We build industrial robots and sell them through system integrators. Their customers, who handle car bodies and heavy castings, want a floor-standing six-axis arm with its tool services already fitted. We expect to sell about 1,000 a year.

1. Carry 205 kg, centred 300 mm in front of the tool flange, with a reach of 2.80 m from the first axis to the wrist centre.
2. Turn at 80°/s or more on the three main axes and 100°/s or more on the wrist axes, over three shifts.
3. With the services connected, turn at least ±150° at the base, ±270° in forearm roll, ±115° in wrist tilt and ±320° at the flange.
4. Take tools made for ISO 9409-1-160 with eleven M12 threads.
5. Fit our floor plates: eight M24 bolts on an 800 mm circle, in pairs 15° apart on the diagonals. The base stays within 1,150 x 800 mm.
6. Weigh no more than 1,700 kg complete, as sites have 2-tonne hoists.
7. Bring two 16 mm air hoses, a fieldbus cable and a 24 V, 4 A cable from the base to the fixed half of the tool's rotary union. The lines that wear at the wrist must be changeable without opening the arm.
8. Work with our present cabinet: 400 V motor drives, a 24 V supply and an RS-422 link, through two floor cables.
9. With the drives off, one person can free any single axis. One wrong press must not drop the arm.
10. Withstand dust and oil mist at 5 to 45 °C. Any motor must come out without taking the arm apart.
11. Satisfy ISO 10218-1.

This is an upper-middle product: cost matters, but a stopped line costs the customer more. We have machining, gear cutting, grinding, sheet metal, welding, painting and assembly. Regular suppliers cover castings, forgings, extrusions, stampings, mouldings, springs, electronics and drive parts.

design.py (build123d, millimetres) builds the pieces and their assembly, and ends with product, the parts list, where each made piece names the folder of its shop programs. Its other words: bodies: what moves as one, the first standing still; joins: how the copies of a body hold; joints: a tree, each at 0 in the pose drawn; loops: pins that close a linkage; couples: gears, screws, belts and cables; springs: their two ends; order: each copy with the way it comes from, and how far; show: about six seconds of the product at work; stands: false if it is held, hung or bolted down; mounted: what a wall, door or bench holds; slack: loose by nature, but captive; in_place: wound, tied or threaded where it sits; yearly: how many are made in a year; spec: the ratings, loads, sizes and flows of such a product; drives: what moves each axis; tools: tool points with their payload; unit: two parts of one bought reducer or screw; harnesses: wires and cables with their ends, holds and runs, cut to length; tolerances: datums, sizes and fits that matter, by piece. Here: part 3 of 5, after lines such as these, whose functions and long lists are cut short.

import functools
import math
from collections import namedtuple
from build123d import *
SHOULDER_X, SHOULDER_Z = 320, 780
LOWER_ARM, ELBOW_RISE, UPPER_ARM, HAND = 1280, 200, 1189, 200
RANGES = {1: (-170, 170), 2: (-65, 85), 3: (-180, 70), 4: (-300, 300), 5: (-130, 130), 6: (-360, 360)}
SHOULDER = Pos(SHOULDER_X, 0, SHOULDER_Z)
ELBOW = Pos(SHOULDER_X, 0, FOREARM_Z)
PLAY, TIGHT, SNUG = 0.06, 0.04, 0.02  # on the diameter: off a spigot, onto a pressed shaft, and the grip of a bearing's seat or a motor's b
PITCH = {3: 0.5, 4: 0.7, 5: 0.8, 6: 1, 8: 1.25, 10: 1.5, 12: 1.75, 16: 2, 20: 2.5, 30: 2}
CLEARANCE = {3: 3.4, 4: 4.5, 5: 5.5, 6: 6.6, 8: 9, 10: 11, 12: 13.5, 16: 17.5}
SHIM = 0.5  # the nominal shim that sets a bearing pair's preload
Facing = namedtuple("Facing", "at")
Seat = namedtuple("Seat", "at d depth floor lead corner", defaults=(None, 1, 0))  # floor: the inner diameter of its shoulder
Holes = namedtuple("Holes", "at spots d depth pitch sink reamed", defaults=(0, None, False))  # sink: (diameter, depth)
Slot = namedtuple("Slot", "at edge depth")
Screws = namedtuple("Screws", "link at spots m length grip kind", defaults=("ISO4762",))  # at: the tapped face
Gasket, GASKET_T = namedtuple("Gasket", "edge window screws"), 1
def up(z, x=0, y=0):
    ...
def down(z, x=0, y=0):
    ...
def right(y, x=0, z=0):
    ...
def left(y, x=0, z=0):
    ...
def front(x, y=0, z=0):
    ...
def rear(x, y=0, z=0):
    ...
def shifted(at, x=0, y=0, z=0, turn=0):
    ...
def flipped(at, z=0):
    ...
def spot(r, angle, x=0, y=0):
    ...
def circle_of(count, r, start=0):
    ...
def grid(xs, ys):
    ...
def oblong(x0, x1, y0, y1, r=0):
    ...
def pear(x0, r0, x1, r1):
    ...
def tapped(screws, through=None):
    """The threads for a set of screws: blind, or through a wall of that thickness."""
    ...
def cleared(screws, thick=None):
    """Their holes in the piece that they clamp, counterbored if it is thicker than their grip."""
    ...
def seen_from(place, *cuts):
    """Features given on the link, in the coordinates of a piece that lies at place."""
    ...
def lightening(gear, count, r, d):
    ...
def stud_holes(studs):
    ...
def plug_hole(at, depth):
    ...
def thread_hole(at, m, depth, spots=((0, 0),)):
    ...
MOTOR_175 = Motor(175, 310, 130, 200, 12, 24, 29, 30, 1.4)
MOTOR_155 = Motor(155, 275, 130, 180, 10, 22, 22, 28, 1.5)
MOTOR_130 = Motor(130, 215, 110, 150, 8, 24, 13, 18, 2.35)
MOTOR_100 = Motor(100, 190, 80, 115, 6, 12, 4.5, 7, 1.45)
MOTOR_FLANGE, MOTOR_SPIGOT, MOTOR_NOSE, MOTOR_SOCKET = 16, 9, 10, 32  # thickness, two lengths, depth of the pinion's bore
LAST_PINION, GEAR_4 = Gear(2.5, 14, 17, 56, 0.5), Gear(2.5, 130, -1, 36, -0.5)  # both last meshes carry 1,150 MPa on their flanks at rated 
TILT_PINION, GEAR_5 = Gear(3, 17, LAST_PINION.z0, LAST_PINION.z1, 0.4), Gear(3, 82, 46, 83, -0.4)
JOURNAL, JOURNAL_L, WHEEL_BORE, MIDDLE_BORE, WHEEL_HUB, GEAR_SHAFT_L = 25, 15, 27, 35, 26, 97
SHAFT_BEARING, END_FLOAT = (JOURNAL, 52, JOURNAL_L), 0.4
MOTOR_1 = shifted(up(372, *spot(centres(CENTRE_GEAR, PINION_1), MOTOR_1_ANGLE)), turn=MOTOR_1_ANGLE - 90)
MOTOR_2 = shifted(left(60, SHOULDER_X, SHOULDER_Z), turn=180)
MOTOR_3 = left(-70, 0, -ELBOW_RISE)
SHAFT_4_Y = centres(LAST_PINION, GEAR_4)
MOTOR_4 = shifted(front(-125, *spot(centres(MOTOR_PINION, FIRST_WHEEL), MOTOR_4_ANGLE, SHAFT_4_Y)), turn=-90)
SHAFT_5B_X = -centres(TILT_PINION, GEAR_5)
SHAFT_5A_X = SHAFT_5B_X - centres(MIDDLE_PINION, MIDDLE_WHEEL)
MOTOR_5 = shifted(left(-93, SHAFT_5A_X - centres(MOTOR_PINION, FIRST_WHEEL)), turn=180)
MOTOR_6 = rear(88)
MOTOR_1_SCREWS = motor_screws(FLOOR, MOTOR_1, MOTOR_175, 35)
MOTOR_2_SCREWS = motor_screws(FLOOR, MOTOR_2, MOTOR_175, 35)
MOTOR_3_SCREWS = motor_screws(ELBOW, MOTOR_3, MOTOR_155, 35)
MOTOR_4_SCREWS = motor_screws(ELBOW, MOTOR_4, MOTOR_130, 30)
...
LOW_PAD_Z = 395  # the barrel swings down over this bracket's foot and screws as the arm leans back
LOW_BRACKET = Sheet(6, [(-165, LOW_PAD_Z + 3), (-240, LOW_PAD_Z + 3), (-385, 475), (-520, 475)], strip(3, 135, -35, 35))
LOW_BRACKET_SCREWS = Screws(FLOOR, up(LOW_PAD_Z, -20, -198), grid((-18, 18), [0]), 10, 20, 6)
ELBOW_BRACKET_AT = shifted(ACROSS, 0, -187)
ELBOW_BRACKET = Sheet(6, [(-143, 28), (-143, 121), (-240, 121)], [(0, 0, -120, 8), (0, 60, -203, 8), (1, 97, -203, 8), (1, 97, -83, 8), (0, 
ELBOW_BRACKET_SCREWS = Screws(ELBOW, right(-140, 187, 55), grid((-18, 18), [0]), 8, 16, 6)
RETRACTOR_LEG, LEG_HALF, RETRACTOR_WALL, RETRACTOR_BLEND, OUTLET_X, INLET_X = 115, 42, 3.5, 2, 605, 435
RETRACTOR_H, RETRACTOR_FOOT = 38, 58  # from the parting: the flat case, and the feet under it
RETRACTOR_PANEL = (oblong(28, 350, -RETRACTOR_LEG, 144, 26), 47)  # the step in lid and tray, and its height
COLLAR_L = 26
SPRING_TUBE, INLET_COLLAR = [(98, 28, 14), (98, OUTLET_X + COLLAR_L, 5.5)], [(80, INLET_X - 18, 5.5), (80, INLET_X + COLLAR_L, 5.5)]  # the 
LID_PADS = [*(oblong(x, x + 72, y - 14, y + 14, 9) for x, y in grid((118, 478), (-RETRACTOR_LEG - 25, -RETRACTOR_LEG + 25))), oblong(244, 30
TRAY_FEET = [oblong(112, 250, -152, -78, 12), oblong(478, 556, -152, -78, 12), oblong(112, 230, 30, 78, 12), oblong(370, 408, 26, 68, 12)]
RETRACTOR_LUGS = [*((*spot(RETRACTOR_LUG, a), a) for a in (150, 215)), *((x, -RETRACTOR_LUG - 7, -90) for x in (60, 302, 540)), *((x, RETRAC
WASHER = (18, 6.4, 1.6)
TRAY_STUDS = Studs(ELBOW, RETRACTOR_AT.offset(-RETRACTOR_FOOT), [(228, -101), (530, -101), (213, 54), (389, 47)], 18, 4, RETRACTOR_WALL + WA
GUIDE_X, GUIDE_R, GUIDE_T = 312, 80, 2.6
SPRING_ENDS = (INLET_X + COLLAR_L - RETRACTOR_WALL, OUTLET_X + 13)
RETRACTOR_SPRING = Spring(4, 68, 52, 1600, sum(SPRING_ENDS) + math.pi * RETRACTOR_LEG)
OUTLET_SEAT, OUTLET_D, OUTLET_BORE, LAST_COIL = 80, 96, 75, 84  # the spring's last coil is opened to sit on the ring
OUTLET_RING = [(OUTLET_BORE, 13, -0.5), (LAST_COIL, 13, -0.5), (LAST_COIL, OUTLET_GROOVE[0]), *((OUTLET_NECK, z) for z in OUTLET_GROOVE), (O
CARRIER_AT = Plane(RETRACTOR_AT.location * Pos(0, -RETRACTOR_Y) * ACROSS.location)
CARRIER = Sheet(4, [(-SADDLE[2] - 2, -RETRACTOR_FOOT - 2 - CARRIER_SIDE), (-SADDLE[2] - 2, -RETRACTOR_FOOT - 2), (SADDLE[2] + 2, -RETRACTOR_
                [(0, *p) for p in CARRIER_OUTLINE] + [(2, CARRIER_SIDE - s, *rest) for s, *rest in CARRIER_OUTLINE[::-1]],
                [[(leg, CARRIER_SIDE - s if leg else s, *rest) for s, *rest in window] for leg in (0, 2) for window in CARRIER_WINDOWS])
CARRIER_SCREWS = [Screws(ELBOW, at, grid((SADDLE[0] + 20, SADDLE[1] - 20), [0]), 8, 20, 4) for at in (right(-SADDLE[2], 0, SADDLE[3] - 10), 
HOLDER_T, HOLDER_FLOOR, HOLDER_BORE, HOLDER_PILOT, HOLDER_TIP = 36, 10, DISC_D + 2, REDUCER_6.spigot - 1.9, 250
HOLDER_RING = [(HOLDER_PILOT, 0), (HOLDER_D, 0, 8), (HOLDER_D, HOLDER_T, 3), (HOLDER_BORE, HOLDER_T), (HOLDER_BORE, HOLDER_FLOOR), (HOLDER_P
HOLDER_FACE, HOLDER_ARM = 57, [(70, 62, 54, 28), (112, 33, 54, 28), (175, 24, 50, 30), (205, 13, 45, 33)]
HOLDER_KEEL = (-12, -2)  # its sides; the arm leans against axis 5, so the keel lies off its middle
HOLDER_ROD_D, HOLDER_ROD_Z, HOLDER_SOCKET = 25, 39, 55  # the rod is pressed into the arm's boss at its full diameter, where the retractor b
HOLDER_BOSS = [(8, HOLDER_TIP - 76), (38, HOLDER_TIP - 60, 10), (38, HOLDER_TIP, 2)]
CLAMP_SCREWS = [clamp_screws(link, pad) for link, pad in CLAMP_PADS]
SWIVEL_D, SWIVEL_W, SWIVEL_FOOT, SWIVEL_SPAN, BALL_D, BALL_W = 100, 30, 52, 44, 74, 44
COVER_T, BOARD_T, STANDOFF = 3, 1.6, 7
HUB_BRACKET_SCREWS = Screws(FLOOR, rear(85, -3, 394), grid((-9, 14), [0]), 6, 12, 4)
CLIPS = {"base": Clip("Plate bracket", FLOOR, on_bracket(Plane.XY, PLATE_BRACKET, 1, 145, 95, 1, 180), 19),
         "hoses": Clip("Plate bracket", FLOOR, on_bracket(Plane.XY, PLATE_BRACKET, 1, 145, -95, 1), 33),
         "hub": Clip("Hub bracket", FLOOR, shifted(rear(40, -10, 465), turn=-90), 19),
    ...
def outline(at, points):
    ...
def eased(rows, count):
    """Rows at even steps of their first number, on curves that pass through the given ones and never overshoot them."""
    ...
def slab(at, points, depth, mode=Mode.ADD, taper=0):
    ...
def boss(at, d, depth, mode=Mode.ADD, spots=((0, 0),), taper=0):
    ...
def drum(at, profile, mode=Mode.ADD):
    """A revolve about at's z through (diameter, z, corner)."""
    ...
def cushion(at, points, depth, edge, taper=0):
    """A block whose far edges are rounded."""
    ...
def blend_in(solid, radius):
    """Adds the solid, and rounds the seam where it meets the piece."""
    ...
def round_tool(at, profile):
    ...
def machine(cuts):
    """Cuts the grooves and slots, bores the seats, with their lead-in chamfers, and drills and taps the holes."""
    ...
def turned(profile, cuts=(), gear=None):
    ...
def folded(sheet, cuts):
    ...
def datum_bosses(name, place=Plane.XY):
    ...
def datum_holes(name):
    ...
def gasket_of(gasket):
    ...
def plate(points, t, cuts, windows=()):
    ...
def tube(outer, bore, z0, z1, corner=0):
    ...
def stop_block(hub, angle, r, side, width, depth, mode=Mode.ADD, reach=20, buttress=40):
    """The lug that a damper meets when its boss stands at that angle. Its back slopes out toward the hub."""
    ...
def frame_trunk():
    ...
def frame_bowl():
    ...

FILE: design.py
@functools.cache
def frame_casting():
    hub = functools.partial(right, x=SHOULDER_X, z=SHOULDER_Z)
    low, high = (DAMPER_2_ANGLE - limit for limit in (RANGES[2][1] + 1, RANGES[2][0] - 1))
    with BuildPart() as frame:
        loft([outline(right(y), oblong(*section)) for y, *section in eased(TRAY, 9)])
        add(frame_bowl())
        for swing in (-18, 0, 18):  # room for the balancer
            add(BALANCER * Rot(swing, 0, 0) * Pos(0, 0, 140) * Cylinder(184, 580, mode=Mode.PRIVATE), mode=Mode.SUBTRACT)
        drum(Plane.XY, FRAME_RING)
        add(cushion(left(INNER_EAR_Y + 2), [(x, -z, *r) for x, z, *r in INNER_EAR], EAR_T - 4, 8))
        slab(front(-215), EAR_GUSSET, 62)
        boss(right(INNER_EAR_Y + EAR_T, PIVOT_X, PIVOT_Z), EAR_D, EAR_T)
        with BuildPart():  # the trunk's right half is the cradle under the lower arm, with the stops of axis 2
            add(frame_trunk())
            stop_block(hub(CHEEK_Y0 + 5), low, DAMPER_2_R, -1, -120, -CRADLE_Y, Mode.SUBTRACT, 90, 0)
            stop_block(hub(0), low, DAMPER_2_R, -1, 32, 2 - CRADLE_Y)
            stop_block(hub(20), high, DAMPER_2_R, 1, 44, 22 - CRADLE_Y)
            boss(hub(CHEEK_Y0), CRADLE_D, 200, Mode.SUBTRACT)
            add(cushion(left(CRADLE_Y - 10), [(x, -z, r) for x, z, r in CRADLE_WINDOW], 106, 14), mode=Mode.SUBTRACT)
        add(round_tool(hub(CHEEK_Y0), [(CHEEK_D, 0, 4), (CHEEK_D, CHEEK_Y0 - CHEEK_Y1, 10), (410, CHEEK_Y0 - CHEEK_Y1, 5), (410, CHEEK_Y0 - RIM_Y, 6)]))
        boss(REDUCER_2_AT, REDUCER_2.flange, -6)
        add(round_tool(hub(RIM_Y), [(386, 0), (380, RIM_Y - 40, 12)]), mode=Mode.SUBTRACT)
        slab(right(RIM_Y), CHEEK_POCKET, 105, Mode.SUBTRACT)
        slab(right(RIM_Y - 8), CHEEK_RIB, RIM_Y - 46)
        slab(MOTOR_2, oblong(-90, 90, -90, 90, 14), -22)
        slab(hub(40), [(-50, 200), (20, 200), (10, 252, 12), (-40, 252, 12)], 56)  # lug for the transport lock
        boss(FRAME_EYE, 42, -24)
        slab(right(WALL_Y), BOARD_BOX, WALL_Y - 40)
        slab(right(WALL_Y - 3), BOARD_WING, 16)
        loft([outline(up(322), oblong(20, 175, -20, 120, 10)), outline(up(413), oblong(86, 294, -20, WALL_Y - 4, 10))])
        slab(MOTOR_1, oblong(-89, 89, -89, 89, 14), -52)
        add(cushion(down(STOP_PIN_Z + STOP_SOCKET + 8), oblong(150, STOP_PIN_R + STOP_BOSS, -46, 46, 38), STOP_SOCKET + 8, 12))  # nose
        add(cushion(up(346), oblong(86, 160, -217, CRADLE_Y + 30, 35), 124, 7, 4))  # post for the harness
        add(cushion(up(346), oblong(-72, 32, -246, -150, 22), LOW_PAD_Z - 346, 6, 4))  # pad for the hose bracket
        slab(up(LOW_PAD_Z), oblong(-62, -20, -272, -190), 40, Mode.SUBTRACT)
        slab(right(-88), CRADLE_CORE, -46, Mode.SUBTRACT)
        slab(up(TRAY_CORE[1]), TRAY_CORE[0], 80, Mode.SUBTRACT)
        boss(up(DECK_Z - 1), 148, 4)
        for at in FRAME_PLUGS:
            boss(at, 32, -20)
        for at in WING_BOSSES:
            boss(at, 26, -8)
        datum_bosses("Frame")
        drum(Plane.XY, FRAME_ROOM, Mode.SUBTRACT)
        boss(MOTOR_1, 58, -50, Mode.SUBTRACT)
        boss(MOTOR_2, 80, -50, Mode.SUBTRACT)
        slab(up(355), oblong(84, 125, -36, 30), 62)
        slab(up(SLEEVE_Z), oblong(0, 85, -80, 84, 8), 60, Mode.SUBTRACT)
        slab(right(WALL_Y), BOARD_ROOM, WALL_Y + 6, Mode.SUBTRACT)
        slab(right(WALL_Y - 16), BOARD_LOFT, WALL_Y - 30, Mode.SUBTRACT)
        loft([outline(up(362), oblong(104, 205, -3, 138, 10)), outline(up(445), oblong(104, 278, -3, 194, 10))], mode=Mode.SUBTRACT)
        boss(up(STOP_PIN_Z, STOP_PIN_R), 2 * STOP_BOSS - 2, STOP_SOCKET + 14)
        boss(CABLE_ENTRY.offset(-5), ENTRY_D, ENTRY_WALL + 10, Mode.SUBTRACT)
    return frame.part


def pivot_cuts(at, screw):
    return [Seat(at, 52, 5, 0), Holes(at.offset(-5), [(0, 0)], PIVOT_D, EAR_T - 4, reamed=True), tapped(screw, (EAR_D - PIVOT_D) / 2)]


def ear_dowel_holes(at):
    return Holes(at, EAR_DOWELS, EAR_DOWEL[0], EAR_DOWEL[1] / 2 + 1, reamed=True)


def frame_cuts():
    ear = right(INNER_EAR_Y, PIVOT_X, PIVOT_Z)
    return [Facing(REDUCER_1_AT), Seat(REDUCER_1_AT, REDUCER_1.spigot, REDUCER_1.sunk + 2, 392), Seat(down(325), 170, 12, 148), tapped(CASE_1_SCREWS), Seat(down(STOP_PIN_Z, STOP_PIN_R), STOP_PIN_D, STOP_SOCKET + 2, 0),
            Facing(MOTOR_1), Seat(MOTOR_1, MOTOR_175.spigot, MOTOR_SPIGOT + 2, 58), tapped(MOTOR_1_SCREWS), Seat(up(SLEEVE_Z), 112, 20), tapped(SLEEVE_SCREWS),
            Facing(REDUCER_2_AT), Seat(REDUCER_2_AT, REDUCER_2.spigot, REDUCER_2.sunk + 4, 80), tapped(CASE_2_SCREWS), Facing(EAR_AT), tapped(EAR_SCREWS), Facing(ear),
            Facing(MOTOR_2), Seat(MOTOR_2, MOTOR_175.spigot, MOTOR_SPIGOT + 2, 80), tapped(MOTOR_2_SCREWS), Facing(BOARD_BOX_AT), tapped(BOARD_COVER_SCREWS),
            *pivot_cuts(flipped(ear, -EAR_T), PIVOT_SCREWS[0]), ear_dowel_holes(EAR_SCREWS.at), tapped(STOP_PIN_SCREW, STOP_BOSS - STOP_PIN_D / 2),
            Holes(left(40, SHOULDER_X - 15, SHOULDER_Z + 236), [(0, 0)], 8.5, 57), thread_hole(FRAME_EYE, 20, 42), *(thread_hole(at, 8, 14) for at in WING_BOSSES), thread_hole(right(CRADLE_Y - 1), 6, 13, CRADLE_HOLES), *datum_holes("Frame"),
            *(plug_hole(at, depth) for at, depth in zip(FRAME_PLUGS, FRAME_PLUG_DEPTHS)), tapped(LOW_BRACKET_SCREWS), tapped(RISER_SCREWS), tapped(HUB_BRACKET_SCREWS), *clip_holes("Frame")]


def make_frame():
    with BuildPart() as frame:
        add(frame_casting())
        machine(frame_cuts())
    return frame.part


def make_stop_pin():
    return turned(STOP_PIN)


def cable_sleeve_cuts():
    return seen_from(SLEEVE_SCREWS.at, cleared(SLEEVE_SCREWS))


def make_cable_sleeve():
    return turned(SLEEVE, cable_sleeve_cuts())


# ================================================================ Balancer
@functools.cache
def barrel_casting(stock=0):
    with BuildPart() as barrel:
        slab(up(BARREL_END), BARREL_FLANGE, 20)
        for at in TRUNNIONS:
            boss(at, 100, -40)
        boss(up(BARREL_END), 340, 200, Mode.SUBTRACT)
        drum(Plane.XY, BARREL)
        if stock:
            drum(Plane.XY, oblong(BARREL_BORE - 2 * stock, 340, BARREL_END, BORED_TO))
        slab(front(-8), [(170, 80), (202, 88, 12), (202, 124, 12), (170, 132)], 16)  # lifting lug
    return barrel.part

def barrel_cuts():
    return [Facing(END_COVER_AT), tapped(END_COVER_SCREWS, 20), Seat(up(NOSE_Z), BUSH_FLANGE[0] + 2, BUSH_FLANGE[1], 62, 0), Seat(BUSH_SCREWS.at, BUSH_D, 46), tapped(BUSH_SCREWS), Holes(front(8, 188, 106), [(0, 0)], 14, 17),
            *(cut for at in TRUNNIONS for cut in (Facing(at), Seat(at, PIVOT_BEARING[1] - SNUG, PIVOT_SEAT, 46), Seat(at.offset(-PIVOT_SEAT), 46, 3.5, 0, 0)))]


def make_barrel():
    with BuildPart() as barrel:
        add(barrel_casting())
        machine(barrel_cuts())
    return barrel.part


@functools.cache
def end_cover_casting():
    with BuildPart() as cover:
        slab(Plane.XY, BARREL_FLANGE, END_COVER_T, taper=2)
        drum(Plane.XY, [(0, 10), (330, 10), (290, 26, 20), (182, 26), (180, 38, 2), (160, 38, 2), (156, 26), (0, 26)])
        boss(up(20), 38, 18, spots=JACK_SCREWS.spots, taper=5)
        drum(Plane.XY, [(0, 0), (310, 0), (276, 17, 12), (0, 17)], Mode.SUBTRACT)
    return cover.part


def end_cover_cuts():
    return [Facing(down(0)), *seen_from(END_COVER_AT, cleared(END_COVER_SCREWS, END_COVER_T), tapped(JACK_SCREWS, 21)), Holes(up(26), [(0, 0)], 6, 10)]  # the last is the vent


def make_end_cover():
    with BuildPart() as cover:
        add(end_cover_casting())
        machine(end_cover_cuts())
    return cover.part


def piston_cuts():
    return [Facing(up(PISTON_BOSS)), Holes(up(PISTON_BOSS), [(0, 0)], ROD_PILOT, 10, reamed=True),
            PISTON_RECESS, *seen_from(up(PISTON_Z), cleared(PISTON_SCREWS)), Holes(PISTON_RECESS.at, circle_of(4, 55), 16, 33)]  # the last let the air through


def make_piston():
    return turned(PISTON, piston_cuts())


def piston_rod_cuts():
    flats = [Slot(at.offset(6), oblong(-ROD_D / 2, ROD_D / 2, -ROD_FLAT_L / 2, ROD_FLAT_L / 2), 6) for at in ROD_FLATS]
    return [*flats, tapped(PISTON_SCREWS), Holes(front(ROD_M / 2, 0, ROD_PIN_Z), [(0, 0)], ROD_PIN[0], ROD_M + 1, reamed=True)]


def make_piston_rod():
    return turned(ROD, piston_rod_cuts())


def guide_bush_cuts():
    return [cleared(BUSH_SCREWS), Holes(GREASE_WAY.offset(1), [(0, 0)], 3, 13), thread_hole(NIPPLE_AT, 6, 14)]


def make_guide_bush():
    return turned(GUIDE_BUSH, guide_bush_cuts())


def make_guide_band():
    root, z0, z1 = BAND_GROOVE
    return tube(root + 5, root, z0 + 0.05, z1 - 0.05)


def make_wiper():
    rod, outside, width = WIPER
    return turned([(rod + 2, 0), (outside, 0, -0.5), (outside, width), (rod + 6, width), (rod + 6, 3), (rod + 3, width), (rod - PLAY, width), (rod + 2, 3)])


def make_grease_nipple():
    with BuildPart() as nipple:
        drum(Plane.XY, [(0, -5.5), (6, -5.5, -0.6), (6, 3), (4.5, 5.5), (6.5, 7.5), (4, 10), (0, 10)])
        with BuildSketch():
            RegularPolygon(3.5, 6, major_radius=False)
        extrude(amount=3)
    return nipple.part


@functools.cache
def rod_eye_blank():
    """Its pin's axis is z, its rod lies toward -x."""
    with BuildPart() as eye:
        with BuildSketch(up(-EYE_T / 2)) as side:
            Circle(EYE_D / 2)
            Rectangle(EYE_Z - 392, EYE_NECK, align=(Align.MAX, Align.CENTER))
            fillet(side.vertices().filter_by(lambda v: -EYE_D / 2 < v.X < 0), 15)
        extrude(amount=EYE_T)
    return eye.part


def rod_eye_cuts():
    return [Facing(rear(392 - EYE_Z)), Seat(up(EYE_T / 2), EYE_BEARING[1] - TIGHT, (EYE_T + EYE_BEARING[2]) / 2, 64), Seat(up(-EYE_BEARING[2] / 2), 64, 8, None, 0), thread_hole(rear(392 - EYE_Z), ROD_M, 35),
            Holes(up(EYE_T / 2), [(ROD_PIN_Z - EYE_Z, 0)], ROD_PIN[0], EYE_T + 1, reamed=True)]


def make_rod_eye():
    with BuildPart() as eye:
        add(rod_eye_blank())
        machine(rod_eye_cuts())
    return eye.part


def make_spring(spring):
    return tube(spring.outer, spring.outer - 2 * spring.wire, 0, spring.fitted)


def make_outer_spring():
    return make_spring(OUTER_SPRING)


def make_second_spring():
    return make_spring(SECOND_SPRING)


def make_third_spring():
    return make_spring(THIRD_SPRING)


def make_inner_spring():
    return make_spring(INNER_SPRING)


def pivot_pin_cuts():
    return [Holes(down(0), [(0, 0)], 12, 20, PITCH[12])]  # for a puller


@functools.cache
def make_pivot_pin():
    return turned(PIVOT_PIN, pivot_pin_cuts())


@functools.cache
def make_pivot_bearing():
    _, outside, width = PIVOT_BEARING
    with BuildPart() as ring:
        add(round_tool(Plane.XY, [(outside, -width / 2, -0.5), (outside, width / 2, -0.5)]))
        Sphere((PIVOT_BALL[0] + PLAY) / 2, mode=Mode.SUBTRACT)
    return ring.part


@functools.cache
def make_pivot_ball():
    d, width = PIVOT_BALL
    with BuildPart() as ball:
        Sphere(d / 2)
        Cylinder(d, width, mode=Mode.INTERSECT)
        Hole(PIVOT_BEARING[0] / 2)
    return ball.part


def eye_shaft_cuts():
    return seen_from(CRANK_AT, cleared(EYE_SHAFT_SCREWS))


def make_eye_shaft():
    return turned(EYE_SHAFT, eye_shaft_cuts())


@functools.cache
def make_eye_spacer():
    return turned(EYE_SPACER)


@functools.cache
def pivot_ear_casting():
    return cushion(shifted(Plane.XY, turn=EAR_LEAN), [(-EAR_D / 2, -EAR_D / 2, EAR_D / 2 - 1), (216, -EAR_D / 2, 16), (216, EAR_D / 2, 16), (-EAR_D / 2, EAR_D / 2, EAR_D / 2 - 1)], EAR_T, 5, 2)


def pivot_ear_cuts():
    return [Facing(down(0)), *seen_from(EAR_AT, *pivot_cuts(EAR_AT.offset(EAR_T), PIVOT_SCREWS[1]), ear_dowel_holes(flipped(EAR_SCREWS.at)), cleared(EAR_SCREWS, EAR_T), tapped(HOOP_SCREWS))]


def make_pivot_ear():
    with BuildPart() as ear:
        add(pivot_ear_casting())
        machine(pivot_ear_cuts())
    return ear.part


# ================================================================ Lower arm
def arm_section(row, wall=0):
    z, x0, x1, y0, y1 = row
    x0, x1, y0, y1, k, r = x0 + wall, x1 - wall, y0 + wall, y1 - wall, 0.6 * wall, 22 - wall
    return outline(up(z), [(x0, y0 + 75 - k, r), (x0 + 120 - k, y0, r), (x1 - 62 + k, y0, r), (x1, y0 + 52 - k, r),
                           (x1, y1 - 45 + k, r), (x1 - 58 + k, y1, r), (x0 + 45 - k, y1, r), (x0, y1 - 40 + k, r)])


def slant_ends(wall=0):
    for face in (SHOULDER_FACE, ELBOW_FACE):
        slab(face.offset(-wall), oblong(-400, 400, -300, 400), 250, Mode.SUBTRACT)


@functools.cache
def lower_arm_casting():
    elbow = right(0, 0, LOWER_ARM)
    with BuildPart() as arm:
        loft([arm_section(row) for row in ARM_ROWS], ruled=True)
        add([round_tool(right(0), SHOULDER_HUB), round_tool(elbow, ELBOW_HUB)])
        slant_ends()
        with BuildPart():  # the balancer's crank
            slab(right(CRANK_AT.origin.Y), CRANK_EAR, -CRANK_W)
            drum(right(BALANCER_Y), oblong(348, 700, -CRANK_GAP / 2 - CRANK_PAD_H, CRANK_GAP / 2 + CRANK_PAD_H), Mode.SUBTRACT)
            slab(right(CRANK_AT.origin.Y), CRANK_TIE, -CRANK_W)
            for at in CRANK_PADS:
                boss(at, CRANK_PAD_D, -CRANK_PAD_H)
        for ray, side, rib, _, _ in DAMPER_BOSSES:
            across = Plane(ray.origin, ray.x_dir, -ray.y_dir)
            slab(across.offset(-DAMPER_BOSS), side, 2 * DAMPER_BOSS)
            for y in (-DAMPER_BOSS, -7, DAMPER_BOSS - 14):
                slab(across.offset(y), rib, 14)
        slab(shifted(right(-82), turn=DAMPER_2_ANGLE), DAMPER_2_WEB, 70)
        for at in ARM_CLAMP_PADS:
            slab(at, oblong(-20, 20, -56, 56, 18), -55)
        for at in ARM_BOSSES:
            boss(at, 28, -25)
        slab(ARM_PAD, oblong(-22, 22, -32, 32, 6), -20)
        datum_bosses("Lower arm")
        with BuildPart(mode=Mode.SUBTRACT):
            loft([arm_section(row, ARM_WALL) for row in ARM_ROWS], ruled=True)
            slant_ends(ARM_WALL + 5)
            boss(right(0), 330, 145, Mode.SUBTRACT)
            boss(elbow, 310, 266, Mode.SUBTRACT)
            for ray, _, _, backing, depth in DAMPER_BOSSES:
                slab(ray, backing, depth, Mode.SUBTRACT)
            for at in ARM_CLAMP_PADS:
                slab(at, oblong(-20, 20, -56, 56, 18), -24, Mode.SUBTRACT)
        slab(ARM_CLAMP_PADS[0].offset(-15), oblong(-10, 10, -46, 46, 9), -40, Mode.SUBTRACT)  # the tall pad is cored from inside
        add(round_tool(right(0), [(190, 120), (204, 132), (262, 132), (268, 128), (SHOULDER_DISH_D, 128, 6), (SHOULDER_DISH_D, 400)]), mode=Mode.SUBTRACT)
        add(round_tool(elbow, [(134, 254), (146, 264), (204, 264), (210, 261), (ELBOW_DISH_D, 261, 6), (ELBOW_DISH_D, 450)]), mode=Mode.SUBTRACT)
        boss(ARM_BOND.at, 26, -12)
        for face, cover in ((SHOULDER_FACE, SHOULDER_COVER), (ELBOW_FACE, ELBOW_COVER)):  # rebates for the covers
            extrude(outline(face.offset(-3), [(x + math.copysign(2, x), y + math.copysign(2, y), r + 2) for x, y, r in cover]), 80, (0, -1, 0), mode=Mode.SUBTRACT)
        for at, reducer, relief in ((right(-99), REDUCER_2, 170), (right(-234, 0, LOWER_ARM), REDUCER_3, 120)):
            add(round_tool(at, [(reducer.spigot + 6, -25), (reducer.spigot + 6, 0), (relief, 0), (relief, 9)]), mode=Mode.SUBTRACT)
    return arm.part


def lower_arm_cuts():
    shoulder, elbow = seen_from(Plane(SHOULDER), CARRIER_2_SCREWS)[0], seen_from(up(-LOWER_ARM - ELBOW_RISE), CARRIER_3_SCREWS)[0]
    return [Seat(left(-99), REDUCER_2.carrier, 6, 170), Seat(left(-234, 0, LOWER_ARM), REDUCER_3.carrier, 6, 120), *map(Facing, ARM_CLAMP_PADS),
            *(cut for s in (shoulder, elbow) for cut in (Facing(s.at.offset(s.grip)), cleared(s))), Holes(CRANK_AT, [(0, 0)], 35, CRANK_W + 1, reamed=True), tapped(EYE_SHAFT_SCREWS),
            tapped(SHOULDER_COVER_SCREWS), tapped(ELBOW_COVER_SCREWS), *map(tapped, DAMPER_SCREWS), tapped(ARM_BOND), *map(Facing, CRANK_PADS), *datum_holes("Lower arm"),
            *(tapped(clamp_screws(SHOULDER, at)) for at in ARM_CLAMP_PADS), *(thread_hole(at, 8, 10) for at in ARM_BOSSES), thread_hole(ARM_PAD, 8, 10, grid([0], (-16, 16))), ARM_PLATE_HOLES, *clip_holes("Lower arm")]


def make_lower_arm():
    with BuildPart() as arm:
        add(lower_arm_casting())
        machine(lower_arm_cuts())
    return arm.part


def shoulder_cover_cuts():
    return seen_from(SHOULDER_COVER_SCREWS.at, cleared(SHOULDER_COVER_SCREWS), *clip_holes("Shoulder cover"))


def make_shoulder_cover():
    return plate(SHOULDER_COVER, COVER_T, shoulder_cover_cuts(), [oblong(*SHOULDER_SLOT)])


def elbow_cover_cuts():
    return seen_from(ELBOW_COVER_SCREWS.at, cleared(ELBOW_COVER_SCREWS)) + [Holes(up(COVER_T), [(0, 0)], ELBOW_HOLE, COVER_T + 1)]


def make_elbow_cover():
    return plate(ELBOW_COVER, COVER_T, elbow_cover_cuts())


def make_elbow_grommet():
    return turned(ELBOW_GROMMET)


def make_edge_trim(slot, end):
    """A rubber channel on the edge of a cover's slot, as far as y = end."""
    x0, x1, y0, y1, r = slot

    def grown(by):
        return oblong(x0 - by, x1 + by, y0 - by, y1 + by, r + by)

    with BuildPart() as trim:
        slab(up(-TRIM_WALL), grown(TRIM_LEG), COVER_T + 2 * TRIM_WALL)
        slab(up(-TRIM_WALL), grown(-TRIM_WALL), COVER_T + 2 * TRIM_WALL, Mode.SUBTRACT)
        add(plate(grown(2 * TRIM_LEG), COVER_T, (), [grown(0)]), mode=Mode.SUBTRACT)
        split(bisect_by=right(end))
    return trim.part


# ================================================================ Elbow housing and forearm
@functools.cache
def elbow_housing_casting():
    hub = functools.partial(right, z=-ELBOW_RISE)
    x0, x1, half, top = SADDLE
    with BuildPart() as housing:
        add(round_tool(front(0), HOUSING))
        with BuildPart():
            add(cushion(front(GEAR_CASE_X), gear_case(0), 87, 12))
            slab(front(GEAR_CASE_X), oblong(-300, 25, -300, 300), 100, Mode.SUBTRACT)
        add(round_tool(hub(0), [(290, 92, 12), (336, 130, 20), (336, 177, -2)]))
        slab(right(-100), [(-122, -100), (-95, 40, 30), (190, 40, 30), (190, -90, 40), (150, -250), (0, -200)], 36)  # web from the tube to the hub
        for angle, side in ((-90 + RANGES[3][1] + 1, 1), (-90 + RANGES[3][0] - 1, -1)):
            stop_block(hub(-105), angle, DAMPER_3_R, side, 34, 114, reach=30)
        drum(hub(-177), [(0, 0), (344, 0), (344, 50), (0, 50)], Mode.SUBTRACT)
        slab(MOTOR_3, oblong(-84, 84, -82, 84, 10), 300, Mode.SUBTRACT)
        slab(MOTOR_3, oblong(-79, 79, -79, 79, 20), -30)
        slab(MOTOR_4, oblong(-66, 66, -66, 66, 14), -20)
        datum_bosses("Elbow housing")
        for x in (x0, x1 - 40):  # saddles for the user's equipment
            slab(up(60), oblong(x, x + 40, -half, half, 5), top - 60)
        slab(right(-60), oblong(150, 224, 20, 100, 8), 80)  # pad for the conduit's bracket
        slab(up(100), oblong(190, 226, -50, 50, 6), 42)  # pads for the harness
        boss(CLIPS["case"].at, 24, -24)
        with BuildPart(mode=Mode.SUBTRACT):
            slab(front(GEAR_CASE_X), gear_case(17), 68)
            slab(front(GEAR_CASE_X), oblong(-300, 112, -300, 300), 100, Mode.SUBTRACT)
            slab(front(GEAR_CASE_X), gear_case(17), 44)
            add(round_tool(front(0), HOUSING_ROOM))
            slab(up(-104), oblong(-98, 98, -90, 90), -20, Mode.SUBTRACT)
            boss(front(SHAFT_4_X + GEAR_SHAFT_L - JOURNAL_L, SHAFT_4_Y), 82, 30, Mode.SUBTRACT)
        boss(MOTOR_4, 60, -30, Mode.SUBTRACT)
        boss(MOTOR_3, 80, -70, Mode.SUBTRACT)
        add(round_tool(hub(0), [(244, 110, 8), (250, 140)]), mode=Mode.SUBTRACT)  # oil room
    return housing.part


def elbow_housing_cuts():
    return [Facing(GEAR_COVER_AT), Seat(rear(REAR_BEARING_X), REAR_BEARING[1] - SNUG, REAR_BEARING[2], 168), *shaft_seats(rear(SHAFT_4_X + GEAR_SHAFT_L - JOURNAL_L, SHAFT_4_Y)),
            tapped(GEAR_COVER_SCREWS), Holes(GEAR_COVER_AT, GEAR_COVER_DOWELS, 6, 11, reamed=True),
            Seat(front(HOUSING_NOSE), FOREARM_SEAL[1], FOREARM_SEAL[2] + 2, FRONT_BEARING[1]), Seat(front(HOUSING_NOSE - FOREARM_SEAL[2] - 2), FRONT_BEARING[1] - SNUG, 36, 196),
            Facing(MOTOR_4), Seat(MOTOR_4, MOTOR_130.spigot, MOTOR_SPIGOT + 2, 60), tapped(MOTOR_4_SCREWS),
            Facing(REDUCER_3_AT), Seat(REDUCER_3_AT, REDUCER_3.spigot, REDUCER_3.sunk + 4, 246), tapped(CASE_3_SCREWS),
            Facing(MOTOR_3), Seat(MOTOR_3, MOTOR_155.spigot, MOTOR_SPIGOT + 2, 80), tapped(MOTOR_3_SCREWS), *datum_holes("Elbow housing"),
            thread_hole(up(SADDLE[3]), 12, 24, grid((SADDLE[0] + 20, SADDLE[1] - 20), (-60, 60))),  # for equipment and eye bolts
            *(plug_hole(at, depth) for at, depth in zip(HOUSING_PLUGS, HOUSING_PLUG_DEPTHS)), *(tapped(s) for s in (*CARRIER_SCREWS, ELBOW_BRACKET_SCREWS)), *clip_holes("Elbow housing")]


def shaft_seats(at):
    """The seat of a gear shaft's bearing, and a relief under the inner ring. Seat and journal take 0.025 of the bearing's 0.035 to 0.06 of clearance."""
    depth = JOURNAL_L + END_FLOAT / 2
    return [Seat(at, SHAFT_BEARING[1] - SNUG, depth, 44), Seat(at.offset(-depth), 44, 2, 0, 0)]


def make_elbow_housing():
    with BuildPart() as housing:
        add(elbow_housing_casting())
        machine(elbow_housing_cuts())
    return housing.part


@functools.cache
def gear_cover_casting():
    with BuildPart() as cover:
        slab(Plane.XY, [(y, -z, r) for y, z, r in gear_case(-1)], GEAR_COVER_RIM, taper=1.5)
        add(round_tool(Plane.XY, [(334, GEAR_COVER_RIM - 1), (322, GEAR_COVER_H, 22)]))
        with BuildPart(mode=Mode.SUBTRACT):
            slab(Plane.XY, [(y, -z, r) for y, z, r in gear_case(17)], GEAR_COVER_RIM - 7, taper=2)
            add(round_tool(Plane.XY, [(320, GEAR_COVER_RIM - 8), (308, GEAR_COVER_H - 7, 16)]))
            add(round_tool(Plane.XY, [(122, GEAR_COVER_H - 18), (126, GEAR_COVER_H)]), mode=Mode.SUBTRACT)
            add(round_tool(up(0, SHAFT_4_Y), [(78, GEAR_CASE_X - SHAFT_4_X - JOURNAL_L), (84, GEAR_COVER_H)]), mode=Mode.SUBTRACT)
    return cover.part


def gear_cover_cuts():
    return [Facing(down(0)), *shaft_seats(down(GEAR_CASE_X - SHAFT_4_X - JOURNAL_L, SHAFT_4_Y)), Seat(down(GEAR_COVER_H - 18), GEAR_4_SEAL[1], GEAR_4_SEAL[2], 84), Seat(down(GEAR_COVER_H - 8), 84, 8, None, 0),
            Holes(down(0), [(x, -y) for x, y in GEAR_COVER_DOWELS], 6, 11, reamed=True), GEAR_COVER_SLOT, *seen_from(GEAR_COVER_AT, cleared(GEAR_COVER_SCREWS, GEAR_COVER_RIM), tapped(CABLE_GUIDE_SCREWS))]


def make_gear_cover():
    with BuildPart() as cover:
        add(gear_cover_casting())
        machine(gear_cover_cuts())
    return cover.part


def forearm_shaft_cuts():
    return seen_from(front(0), tapped(GEAR_4_SCREWS), tapped(FOREARM_SCREWS), GEAR_4_GROOVE)


def make_forearm_shaft():
    return turned(FOREARM_SHAFT, forearm_shaft_cuts())


def make_forearm_liner():
    return tube(*LINER)


def make_liner_mouth():
    return turned(LINER_MOUTH)


def axis_4_gear_cuts():
    return [*seen_from(front(GEAR_4_X), cleared(GEAR_4_SCREWS)), lightening(GEAR_4, 10, 110, 40)]


def make_axis_4_gear():
    return turned(GEAR_4_SECTION, axis_4_gear_cuts(), GEAR_4)


def make_gear_shim():
    return tube(144, REAR_BEARING[0] + 0.3, 0, SHIM)


def cable_guide_cuts():
    return seen_from(CABLE_GUIDE_SCREWS.at, cleared(CABLE_GUIDE_SCREWS))


def make_cable_guide():
    return turned(CABLE_GUIDE, cable_guide_cuts())


def make_guide_seal():
    return turned(GUIDE_SEAL)


def forearm_casting(section=FOREARM):
    with BuildPart() as forearm:
        for pad in seen_from(front(FOREARM_X), *map(Facing, HAND_HOLES)):
            slab(pad.at, HAND_COVER, -18)
        slab(seen_from(front(FOREARM_X), Facing(FOREARM_PAD))[0].at, FOREARM_PAD_SIZE, -15)
        drum(Plane.XY, section)
        for pad in seen_from(front(FOREARM_X), *map(Facing, HAND_HOLES)):
            slab(pad.at, HAND_GASKET.window, -40, Mode.SUBTRACT)
        boss(rear(-99, 0, 320), 40, -10)
        datum_bosses("Forearm", front(FOREARM_X))
    return forearm.part


def forearm_cuts():
    wrist = Screws(ELBOW, Plane(Pos(UPPER_ARM, 0, 0) * WRIST_SCREWS.at.location), *WRIST_SCREWS[2:])
    return seen_from(front(FOREARM_X), *map(Facing, HAND_HOLES), *map(tapped, HAND_COVER_SCREWS), *datum_holes("Forearm"), thread_hole(FOREARM_PAD, 8, 10, grid((-35, 35), [0])),
                     cleared(FOREARM_SCREWS), cleared(wrist))


def make_forearm():
    with BuildPart() as forearm:
        add(forearm_casting())
        machine(forearm_cuts())
    return forearm.part


def hand_cover_cuts():
    return seen_from(HAND_COVERS_AT[0], cleared(HAND_COVER_SCREWS[0]))


def make_hand_cover():
    return plate(HAND_COVER, 3, hand_cover_cuts())


@functools.cache
def make_hand_gasket():
    return gasket_of(HAND_GASKET)


# ================================================================ Wrist
def wrist_sections(rows):
    return [outline(front(x), oblong(y0, y1, -half, half, corner)) for x, y0, y1, half, corner in rows]

@functools.cache
def wrist_fork_casting():
    with BuildPart() as fork:
        loft(wrist_sections(WRIST_ROWS), ruled=True)
        add(round_tool(front(0), [(248, WRIST_FACE), (248, -472, 4), (230, -462)]))
        add(cushion(left(GEAR_FACE), cheek(GEAR_CHEEK, 0), -GEAR_FACE - FORK, 10))
        add(cushion(right(CABLE_FACE), cheek(CABLE_CHEEK, 0), CABLE_FACE - FORK, 8))
        slab(right(FORK), [(100, -200), (100, 200), (-THROAT_D / 2, 200), (-THROAT_D / 2, -200)], 2 * FORK, Mode.SUBTRACT)
        for side in (-1, 1):  # scoops for the tool flange and the holder's ring
            add(round_tool(Plane(Rot(0, -side * SCOOP_ANGLE, 0) * front(0).location), SCOOP), mode=Mode.SUBTRACT)
        with BuildSketch(Plane(Rot(0, -SCOOP_ANGLE, 0))):
            with Locations((HOLDER_X + 24, 0)):
                Rectangle(50, HOLDER_D + 4)
        revolve(axis=Axis.Y, revolution_arc=2 * SCOOP_ANGLE, mode=Mode.SUBTRACT)
        for at in WRIST_DAMPER_SEATS:
            boss(at, WRIST_DAMPER[0] + 4, 10, Mode.SUBTRACT)
        with BuildPart(mode=Mode.SUBTRACT):  # the motor's room and the cable way
            loft(wrist_sections(WRIST_ROOM), ruled=True)
            slab(MOTOR_5, oblong(-72, 72, -72, 72, 26), 20)
            slab(left(57, CABLE_CHEEK[0]), [(-86, -86, 85), (98, -86, 36), (98, 86, 36), (-86, 86, 85)], 80)
            with BuildPart():
                slab(left(104), cheek((-350, *CABLE_CHEEK[1:]), 17), 30)
                boss(left(JOURNAL_FACE), 132, -20, Mode.SUBTRACT)
                slab(left(CHEEK_FLOOR), oblong(-335, -60, -100, 100), -14, Mode.SUBTRACT)
        slab(right(GEAR_WALL), cheek(GEAR_CHEEK, 15), 40, Mode.SUBTRACT)
        with BuildPart(mode=Mode.SUBTRACT):  # pockets beside the bearings' bosses
            slab(left(GEAR_WALL), cheek(GEAR_CHEEK, 17), 10)
            slab(left(GEAR_WALL), oblong(-480, 0, -42, 42), 10, Mode.SUBTRACT)
            slab(left(GEAR_WALL), oblong(-480, MOTOR_5.origin.X + 70, -70, 70, 16), 10, Mode.SUBTRACT)
            boss(left(GEAR_WALL), 172, 10, Mode.SUBTRACT)
            boss(left(GEAR_WALL), 64, 10, Mode.SUBTRACT, [spot(HOLDER_X, side * SCOOP_ANGLE) for side in (-1, 1)])
        boss(MOTOR_5, 60, -40, Mode.SUBTRACT)
        datum_bosses("Wrist fork")
    return fork.part


def wrist_fork_cuts():
    return [Facing(WRIST_COVER_AT), Seat(right(GEAR_WALL), TILT_BEARING[1] - SNUG, TILT_BEARING[2], TILT_SEAL[1]), Seat(right(GEAR_WALL + TILT_BEARING[2]), TILT_SEAL[1], 15),
            *shaft_seats(right(GEAR_WALL, SHAFT_5A_X)), *shaft_seats(right(GEAR_WALL, SHAFT_5B_X)), tapped(WRIST_COVER_SCREWS), Holes(WRIST_COVER_AT, WRIST_COVER_DOWELS, 6, 12, reamed=True),
            Facing(CABLE_COVER_AT), Seat(left(JOURNAL_FACE), JOURNAL_BEARING[1] - SNUG, JOURNAL_BEARING[2], JOURNAL_SEAL[1]), Seat(left(JOURNAL_FACE - JOURNAL_BEARING[2]), JOURNAL_SEAL[1], 13),
            Facing(MOTOR_5), Seat(MOTOR_5, MOTOR_130.spigot, MOTOR_SPIGOT + 2, 60), tapped(MOTOR_5_SCREWS), tapped(CABLE_COVER_SCREWS),
            Facing(WRIST_SCREWS.at), Seat(WRIST_SCREWS.at, 186, 6, 166), tapped(WRIST_SCREWS),
            *(thread_hole(at, WRIST_DAMPER[2], WRIST_DAMPER[3] + 2) for at in WRIST_DAMPER_SEATS), *clip_holes("Wrist fork"), *datum_holes("Wrist fork")]


def make_wrist_fork():
    with BuildPart() as fork:
        add(wrist_fork_casting())
        machine(wrist_fork_cuts())
    return fork.part


@functools.cache
def wrist_gear_cover_casting():
    with BuildPart() as cover:
        slab(Plane.XY, cheek(GEAR_CHEEK, 0), WRIST_COVER_RIM, taper=2)
        add(cushion(up(WRIST_COVER_RIM), cheek(GEAR_CHEEK, 14.5), WRIST_COVER_H - WRIST_COVER_RIM, 10, 8))
        add(cushion(up(WRIST_COVER_H), pear(-350, 56, 0, 68), WRIST_COVER_TOP - WRIST_COVER_H, 5, 15))
        boss(up(WRIST_COVER_TOP), 46, 2, spots=[(SHAFT_5A_X, 0), (SHAFT_5B_X, 0)], taper=15)
        boss(up(WRIST_COVER_TOP), 104, 2, taper=15)
        loft([outline(up(z), cheek(GEAR_CHEEK, inset)) for z, inset in ((0, 15), (6, 15.5), (10, 21), (31, 24))], ruled=True, mode=Mode.SUBTRACT)
        with BuildPart(mode=Mode.SUBTRACT):
            slab(up(31), pear(-350, 50, 0, 62), WRIST_COVER_TOP - 38, taper=15)
            for x, d, z in ((SHAFT_5A_X, 76, 31), (SHAFT_5B_X, 76, 31), (WRIST_PLUGS[1].origin.X, 28, 42)):
                add(round_tool(up(0, x), [(d, z), (d + 2, WRIST_COVER_TOP)]), mode=Mode.SUBTRACT)
    return cover.part


def wrist_gear_cover_cuts():
    return [Facing(down(0)), *shaft_seats(down(31, SHAFT_5A_X)), *shaft_seats(down(31, SHAFT_5B_X)), Holes(down(0), WRIST_COVER_DOWELS, 6, WRIST_COVER_RIM + 1, reamed=True), WRIST_COVER_SLOT,
            *seen_from(WRIST_COVER_AT, cleared(WRIST_COVER_SCREWS, WRIST_COVER_RIM)), *(plug_hole(at, at.origin.Z - 28) for at in WRIST_PLUGS)]


def make_wrist_gear_cover():
    with BuildPart() as cover:
        add(wrist_gear_cover_casting())
        machine(wrist_gear_cover_cuts())
    return cover.part


@functools.cache
def wrist_cable_cover_casting():
    with BuildPart() as cover:
        slab(Plane.XY, cheek(CABLE_CHEEK, 0), CABLE_COVER_RIM, taper=2)
        add(cushion(up(CABLE_COVER_RIM), cheek(CABLE_CHEEK, 13.5), CABLE_COVER_H - CABLE_COVER_RIM, 6, 18))
        loft([outline(up(z), cheek(CABLE_CHEEK, inset)) for z, inset in ((0, 16), (CABLE_COVER_H - 5, 26))], mode=Mode.SUBTRACT)
    return cover.part


def wrist_cable_cover_cuts():
    return [Facing(down(0)), *seen_from(CABLE_COVER_AT.offset(GASKET_T), cleared(CABLE_COVER_SCREWS, CABLE_COVER_RIM + GASKET_T))]


def make_wrist_cable_cover():
    with BuildPart() as cover:
        add(wrist_cable_cover_casting())
        machine(wrist_cable_cover_cuts())
    return cover.part


def make_wrist_gasket():
    return gasket_of(WRIST_GASKET)


def gear_dowel_holes(at, room=0):
    return Holes(at, GEAR_5_DOWELS, GEAR_5_DOWEL[0] + room, GEAR_5_DOWEL[1] / 2 + 1, reamed=True)


def axis_5_gear_cuts():
    return [*seen_from(GEAR_5_AT, cleared(GEAR_5_SCREWS), gear_dowel_holes(flipped(GEAR_5_AT), GEAR_5_DOWEL_ROOM)), lightening(GEAR_5, 10, 85, 30)]


def make_axis_5_gear():
    return turned(GEAR_5_SECTION, axis_5_gear_cuts(), GEAR_5)


def journal_cuts():
    return seen_from(JOURNAL_AT, cleared(JOURNAL_SCREWS, 43))


def make_journal():
    return turned(JOURNAL_SECTION, journal_cuts())


def make_journal_shim():
    return tube(90, JOURNAL_BEARING[0] + 0.3, 0, SHIM)


@functools.cache
def tilt_housing_casting():
    with BuildPart() as housing:
        add(round_tool(front(0), [(174, TILT_REAR), (174, 80), (168, 88), (168, 112), (176, 118), (176, REDUCER_6_AT.origin.X)]))
        boss(right(TILT_HALF), 114, 2 * TILT_HALF)
        boss(TILT_PLUG, 26, -12)
        datum_bosses("Tilt housing")
        slab(MOTOR_6, CAP_GASKET.window, 150, Mode.SUBTRACT)
    return housing.part


def tilt_housing_cuts():
    return [Facing(REDUCER_6_AT), Seat(REDUCER_6_AT, REDUCER_6.spigot, REDUCER_6.sunk + 4, MOTOR_100.spigot), tapped(CASE_6_SCREWS),
            Facing(MOTOR_CAP_AT), Facing(MOTOR_6), Seat(REDUCER_6_AT.offset(-REDUCER_6.sunk - 4), MOTOR_100.spigot, 17, None, 0), tapped(MOTOR_6_SCREWS), tapped(MOTOR_CAP_SCREWS),
            Seat(GEAR_5_AT.offset(5), 100.06, 5, 0), tapped(GEAR_5_SCREWS), gear_dowel_holes(GEAR_5_AT), GEAR_5_GROOVE, *datum_holes("Tilt housing"),
            Seat(JOURNAL_AT.offset(5), 80.06, 5, 44), Seat(JOURNAL_AT, 44, 24), tapped(JOURNAL_SCREWS), plug_hole(TILT_PLUG, 22)]


def make_tilt_housing():
    with BuildPart() as housing:
        add(tilt_housing_casting())
        machine(tilt_housing_cuts())
        add(round_tool(MOTOR_6, MOTOR_6_LEAD), mode=Mode.SUBTRACT)
    return housing.part


def motor_cap_casting():
    return turned(MOTOR_CAP)


def motor_cap_cuts():
    return [Facing(down(0)), *seen_from(MOTOR_CAP_AT.offset(GASKET_T), cleared(MOTOR_CAP_SCREWS))]


def make_motor_cap():
    return turned(MOTOR_CAP, motor_cap_cuts())


def make_cap_gasket():
    return gasket_of(CAP_GASKET)


def tool_disc_cuts():
    dowel, *threads = circle_of(12, DISC_CIRCLE / 2, 90)
    return [Holes(up(DISC_T), threads, 12, 18, PITCH[12]), Holes(up(DISC_T), [dowel], 12, 15, reamed=True), *seen_from(DISC_AT, cleared(CARRIER_6_SCREWS, DISC_T - 13)),
            *(Seat(up(DISC_T, x, y), 24, 8, 0, 0) for x, y in DISC_NOTCHES)]


def make_tool_disc():
    return turned(TOOL_DISC, tool_disc_cuts())


# ================================================================ Hose package
def drafted_bar(x, width, half, height):
    """A wall across the conduit, which narrows by 1 degree a side from the parting."""
    slab(Plane.XY, oblong(x - width / 2, x + width / 2, -half, half), height, taper=1)


def screw_towers(height, span):
    boss(Plane.XY, 15.5, height, spots=grid([0], (-span, span)), taper=1)
    for y in (-span, span):
        add(round_tool(up(0, 0, y), [(CLEARANCE[6] + height / 40, 0), (CLEARANCE[6], height)]), mode=Mode.SUBTRACT)


def clamp_half(height):
    with BuildPart() as half:
        drafted_bar(0, CLAMP_W, 60, 40)
        boss(front(-CLAMP_W), CONDUIT_D + 6, 2 * CLAMP_W, Mode.INTERSECT)
        with BuildPart(mode=Mode.PRIVATE) as ribs:
            for x in (-15, 0, 15):
                drafted_bar(x, 3.4, 60, 45)
            boss(front(-CLAMP_W), 82, 2 * CLAMP_W, Mode.INTERSECT)
        slab(Plane.XY, oblong(1 - CLAMP_W / 2, CLAMP_W / 2 - 1, -57, 57, 14), 4, taper=1)
        blend_in(ribs.part, RIB_BLEND)
        screw_towers(height, CLAMP_SPAN)
        boss(front(-CLAMP_W), GRIP_D, 2 * CLAMP_W, Mode.SUBTRACT)
    return half.part


@functools.cache
def make_clamp_foot():
    return clamp_half(CLAMP_FOOT)


@functools.cache
def make_clamp_cap():
    return clamp_half(CLAMP_CAP)


def wear_ring_bore():
    ribs = [(d, k * CORRUGATION_PITCH + x) for k in (-1, 0, 1) for d, x in ((GRIP_D, -1.1), (CORRUGATION_D, -0.8), (CORRUGATION_D, 0.8), (GRIP_D, 1.1))]
    return round_tool(front(0), [(GRIP_D, -100), *ribs, (GRIP_D, 100)])


@functools.cache
def make_wear_ring_half():
    """Each half has a clearance hole and a pilot hole, so that two alike screw together."""
    with BuildPart() as half:
        drafted_bar(0, RING_W, 50, 40)
        boss(front(-RING_W), CONDUIT_D + 6, 2 * RING_W, Mode.INTERSECT)
        with BuildPart():
            for x in (-12, -6, 6, 12):
                drafted_bar(x, 3, 50, 40)
            add(round_tool(front(0), [(RING_D - 14, -RING_W / 2), (RING_D, -9, 2), (RING_D, 9, 2), (RING_D - 14, RING_W / 2)]), mode=Mode.INTERSECT)
        boss(Plane.XY, 7, 8, spots=grid([0], (-RING_SPAN, RING_SPAN)), taper=1)
        boss(up(0, 0, RING_SPAN), 3.2, 8, Mode.SUBTRACT)
        boss(up(0, 0, -RING_SPAN), 2.3, 8, Mode.SUBTRACT)
        add(wear_ring_bore(), mode=Mode.SUBTRACT)
    return half.part


def swivel_seat():
    with BuildPart() as seat:
        Sphere(BALL_D / 2 + 0.1, rotation=(0, 90, 0))
    return seat.part


def swivel_half(height):
    with BuildPart() as half:
        drafted_bar(0, SWIVEL_W, 60, 45)
        Sphere(BALL_D / 2 + 3.6, rotation=(0, 90, 0), mode=Mode.INTERSECT)
        with BuildPart(mode=Mode.PRIVATE) as ribs:
            for x in (2.25 - SWIVEL_W / 2, SWIVEL_W / 2 - 2.25):
                drafted_bar(x, 4.5, 60, 55)
            boss(front(-SWIVEL_W), SWIVEL_D, 2 * SWIVEL_W, Mode.INTERSECT)
        blend_in(ribs.part, RIB_BLEND)
        slab(Plane.XY, oblong(1 - SWIVEL_W / 2, SWIVEL_W / 2 - 1, -57, 57, 6), 4, taper=1)
        screw_towers(height, SWIVEL_SPAN)
        add(swivel_seat(), mode=Mode.SUBTRACT)
    return half.part


def make_swivel_foot():
    return swivel_half(SWIVEL_FOOT)


def make_swivel_cap():
    return swivel_half(CLAMP_CAP)


@functools.cache
def make_ball_half():
    """The socket keeps the two halves shut on the conduit's corrugations."""
    with BuildPart() as half:
        drafted_bar(0, BALL_W, 50, 40)
        boss(front(-BALL_W), CONDUIT_D + 4, 2 * BALL_W, Mode.INTERSECT)
        with BuildPart():  # ribs, whose crests form the ball
            for x in (-17.5, -10.5, -3.5, 3.5, 10.5, 17.5):
                drafted_bar(x, 3.2, 50, 40)
            drafted_bar(0, BALL_W - 8, 1.7, 40)
            drafted_bar(0, BALL_W - 8, 50, 2)
            Sphere(BALL_D / 2, rotation=(0, 90, 0), mode=Mode.INTERSECT)
        add(wear_ring_bore(), mode=Mode.SUBTRACT)
    return half.part


@functools.cache
def make_hose_insert():
    half = [(CONDUIT_D, CLAMP_W / 2), (CONDUIT_D + 6, CLAMP_W / 2), (CONDUIT_D + 6, CLAMP_W / 2 + 3), (INSERT_BORE, CLAMP_W / 2 + 3, -2)]
    return turned([*half, *((d, -z, *rest) for d, z, *rest in half[::-1])])


def make_tool_plug():
    with BuildPart() as plug:
        drum(front(0), [(0, 0), (24, 0, 4), (24, 18), (30, 18), (30, 28), (0, 28)])  # gland
        slab(right(21.5), [(28, -22, 5), (60, -30), (100, -30), (100, 30), (60, 30), (28, 22, 5)], 43)
        slab(front(100), oblong(-17, 17, -22, 22, 2), 14)
        slab(front(114), oblong(-14, 14, -19, 19, 1), -12, Mode.SUBTRACT)
        boss(up(-36, 90), 8, 72)  # pegs for the locking lever
    return plug.part


def riser_bracket_cuts():
    return [cleared(RISER_SCREWS), tapped(CLAMP_SCREWS[0], 6)]


def make_riser_bracket():
    return folded(RISER_BRACKET, riser_bracket_cuts())


def hoop_cuts():
    return seen_from(HOOP_AT, cleared(HOOP_SCREWS), tapped(CLAMP_SCREWS[1], 6))


def make_hoop():
    return folded(HOOP, hoop_cuts())


def low_bracket_cuts():
    return seen_from(LOW_BRACKET_AT, cleared(LOW_BRACKET_SCREWS), tapped(CLAMP_SCREWS[2], 6))


def make_low_bracket():
    return folded(LOW_BRACKET, low_bracket_cuts())


def elbow_bracket_cuts():
    return seen_from(ELBOW_BRACKET_AT, cleared(ELBOW_BRACKET_SCREWS), tapped(CLAMP_SCREWS[5], 6))


def make_elbow_bracket():
    return folded(ELBOW_BRACKET, elbow_bracket_cuts())


def retractor_carrier_cuts():
    return seen_from(CARRIER_AT, *map(cleared, CARRIER_SCREWS), stud_holes(TRAY_STUDS))


def make_retractor_carrier():
    return folded(CARRIER, retractor_carrier_cuts())


def half_barrel(y, profile, wall):
    """The upper half of a barrel along x, whose axis lies just under the parting, for draft."""
    with BuildPart() as barrel:
        add(round_tool(front(0, y, -1.5), [(d - 2 * wall, x + inward * wall, corner - wall) for (d, x, corner), inward in zip(profile, (1, -1))]))
        split(bisect_by=Plane.XY)
    return barrel.part


@functools.cache
def retractor_body(wall, side):
    """The outside of the lid (1) or the tray (-1), or with a wall the room in it."""
    out, inner, r = RETRACTOR_LEG + LEG_HALF - wall, RETRACTOR_LEG - LEG_HALF + wall, 30 - wall
    plan = [(-out, -out, out), (INLET_X + 60, -out, r), (INLET_X + 60, -inner, r), (INLET_X - wall, -inner, 20 + wall), (INLET_X - wall, out, r), (-out, out, out)]

    def raised(points, height, edge, taper):
        (x0, y0, corner), _, (x1, y1, _), _ = points
        return cushion(up(10), [(x, side * y, c) for x, y, c in oblong(x0 + wall, x1 - wall, y0 + wall, y1 - wall, corner - wall)], height - 10 - wall, edge - wall, taper)

    with BuildPart() as body:
        add(cushion(Plane.XY, [(x, side * y, corner) for x, y, corner in plan], RETRACTOR_H - wall, 24 - wall, 2))
        blend_in(raised(*RETRACTOR_PANEL, 12, 3), RETRACTOR_BLEND)
        blend_in(half_barrel(-side * RETRACTOR_LEG, SPRING_TUBE, wall), RETRACTOR_BLEND)
        blend_in(half_barrel(side * RETRACTOR_LEG, INLET_COLLAR, wall), RETRACTOR_BLEND)
        for pad in LID_PADS if side > 0 else TRAY_FEET:
            blend_in(raised(pad, RETRACTOR_FOOT, 5.5, 2), RETRACTOR_BLEND)
    return body.part


def retractor_room(side):
    with BuildPart() as room:
        add(retractor_body(RETRACTOR_WALL, side))
        with BuildPart():
            for x, y, d in ((OUTLET_X, -side * RETRACTOR_LEG, OUTLET_SEAT), (INLET_X, side * RETRACTOR_LEG, GRIP_D)):
                boss(front(x, y), d, COLLAR_L + 14)
            split(bisect_by=Plane.XY)
        roof, inner = RETRACTOR_PANEL[1] - RETRACTOR_WALL, GUIDE_R - GUIDE_T
        guide = [(inner + 0.4, 0), (GUIDE_R - 0.4, 0), (GUIDE_R, roof, RETRACTOR_BLEND), (GUIDE_R + 3, roof), (GUIDE_R + 3, roof + 2), (inner - 3, roof + 2), (inner - 3, roof), (inner, roof, RETRACTOR_BLEND)]
        revolve(outline(front(GUIDE_X), guide), Axis((GUIDE_X, 0, 0), (0, 0, 1)), 180, mode=Mode.SUBTRACT)
    return room.part


def retractor_shell(side):
    with BuildPart() as shell:
        add(retractor_body(0, side))
        for x, y, angle in RETRACTOR_LUGS:
            lug = shifted(up(0, x, side * y), turn=side * angle)
            with BuildPart():  # a channel, whose ribs stand beside the screw
                slab(lug, oblong(-18, 8, -12, 12, 2), 16, taper=1)
                add(cushion(flipped(lug, 17), oblong(-30, 30, -9, 9, 4), 17 - RETRACTOR_WALL, RETRACTOR_BLEND, 1), mode=Mode.SUBTRACT)
                boss(lug, CLEARANCE[5], RETRACTOR_WALL, Mode.SUBTRACT)
        add(retractor_room(side), mode=Mode.SUBTRACT)
        if side < 0:
            boss(up(RETRACTOR_FOOT), 8, -RETRACTOR_WALL, Mode.SUBTRACT, [(x, -y) for x, y in TRAY_STUDS.spots])
    return shell.part


def make_retractor_lid():
    return retractor_shell(1)


def make_retractor_tray():
    return retractor_shell(-1)


def make_outlet_ring():
    return turned(OUTLET_RING)


def make_retractor_spring():
    wire, outer, coils, _, fitted = RETRACTOR_SPRING[:5]
    pitch = fitted / coils
    with BuildPart() as spring:
        with BuildLine() as path:
            Line((SPRING_ENDS[0], RETRACTOR_LEG), (0, RETRACTOR_LEG))
            CenterArc((0, 0), RETRACTOR_LEG, 90, 180)
            Line((0, -RETRACTOR_LEG), (SPRING_ENDS[1] - pitch, -RETRACTOR_LEG))
        with BuildSketch(front(SPRING_ENDS[0], RETRACTOR_LEG)):
            Circle(outer / 2)
            Circle(outer / 2 - wire, mode=Mode.SUBTRACT)
        sweep(path=path.line)
        drum(front(SPRING_ENDS[1], -RETRACTOR_LEG), [(outer - 2 * wire, -pitch), (outer, -pitch), (LAST_COIL, 0), (LAST_COIL - 2 * wire, 0)])
    return spring.part


@functools.cache
def make_washer():
    return tube(*WASHER[:2], 0, WASHER[2])


def holder_casting(stock=0):
    with BuildPart() as holder:
        loft([outline(front(x), [*((y, keel, 5) for y in HOLDER_KEEL), (half, edge, 1), (half, HOLDER_FACE, 1.5), (-half, HOLDER_FACE, 1.5), (-half, edge, 1)]) for x, half, edge, keel in HOLDER_ARM], ruled=True)
        with BuildPart():  # the ring rises to the arm's root
            boss(up(HOLDER_T - 4), HOLDER_D, HOLDER_FACE - HOLDER_T + 4)
            slab(right(HOLDER_D), [(40, HOLDER_T - 4), (HOLDER_D, HOLDER_T - 4), (HOLDER_D, HOLDER_FACE), (82, HOLDER_FACE, 10)], 2 * HOLDER_D, Mode.INTERSECT)
        add(round_tool(front(0, 0, HOLDER_ROD_Z), HOLDER_BOSS))
        boss(Plane.XY, HOLDER_BORE - 2 * stock, HOLDER_FACE, Mode.SUBTRACT)
        drum(Plane.XY, [(d - 2 * stock * (d < HOLDER_D), z + stock * (z == HOLDER_FLOOR), *rest) for d, z, *rest in HOLDER_RING])
    return holder.part
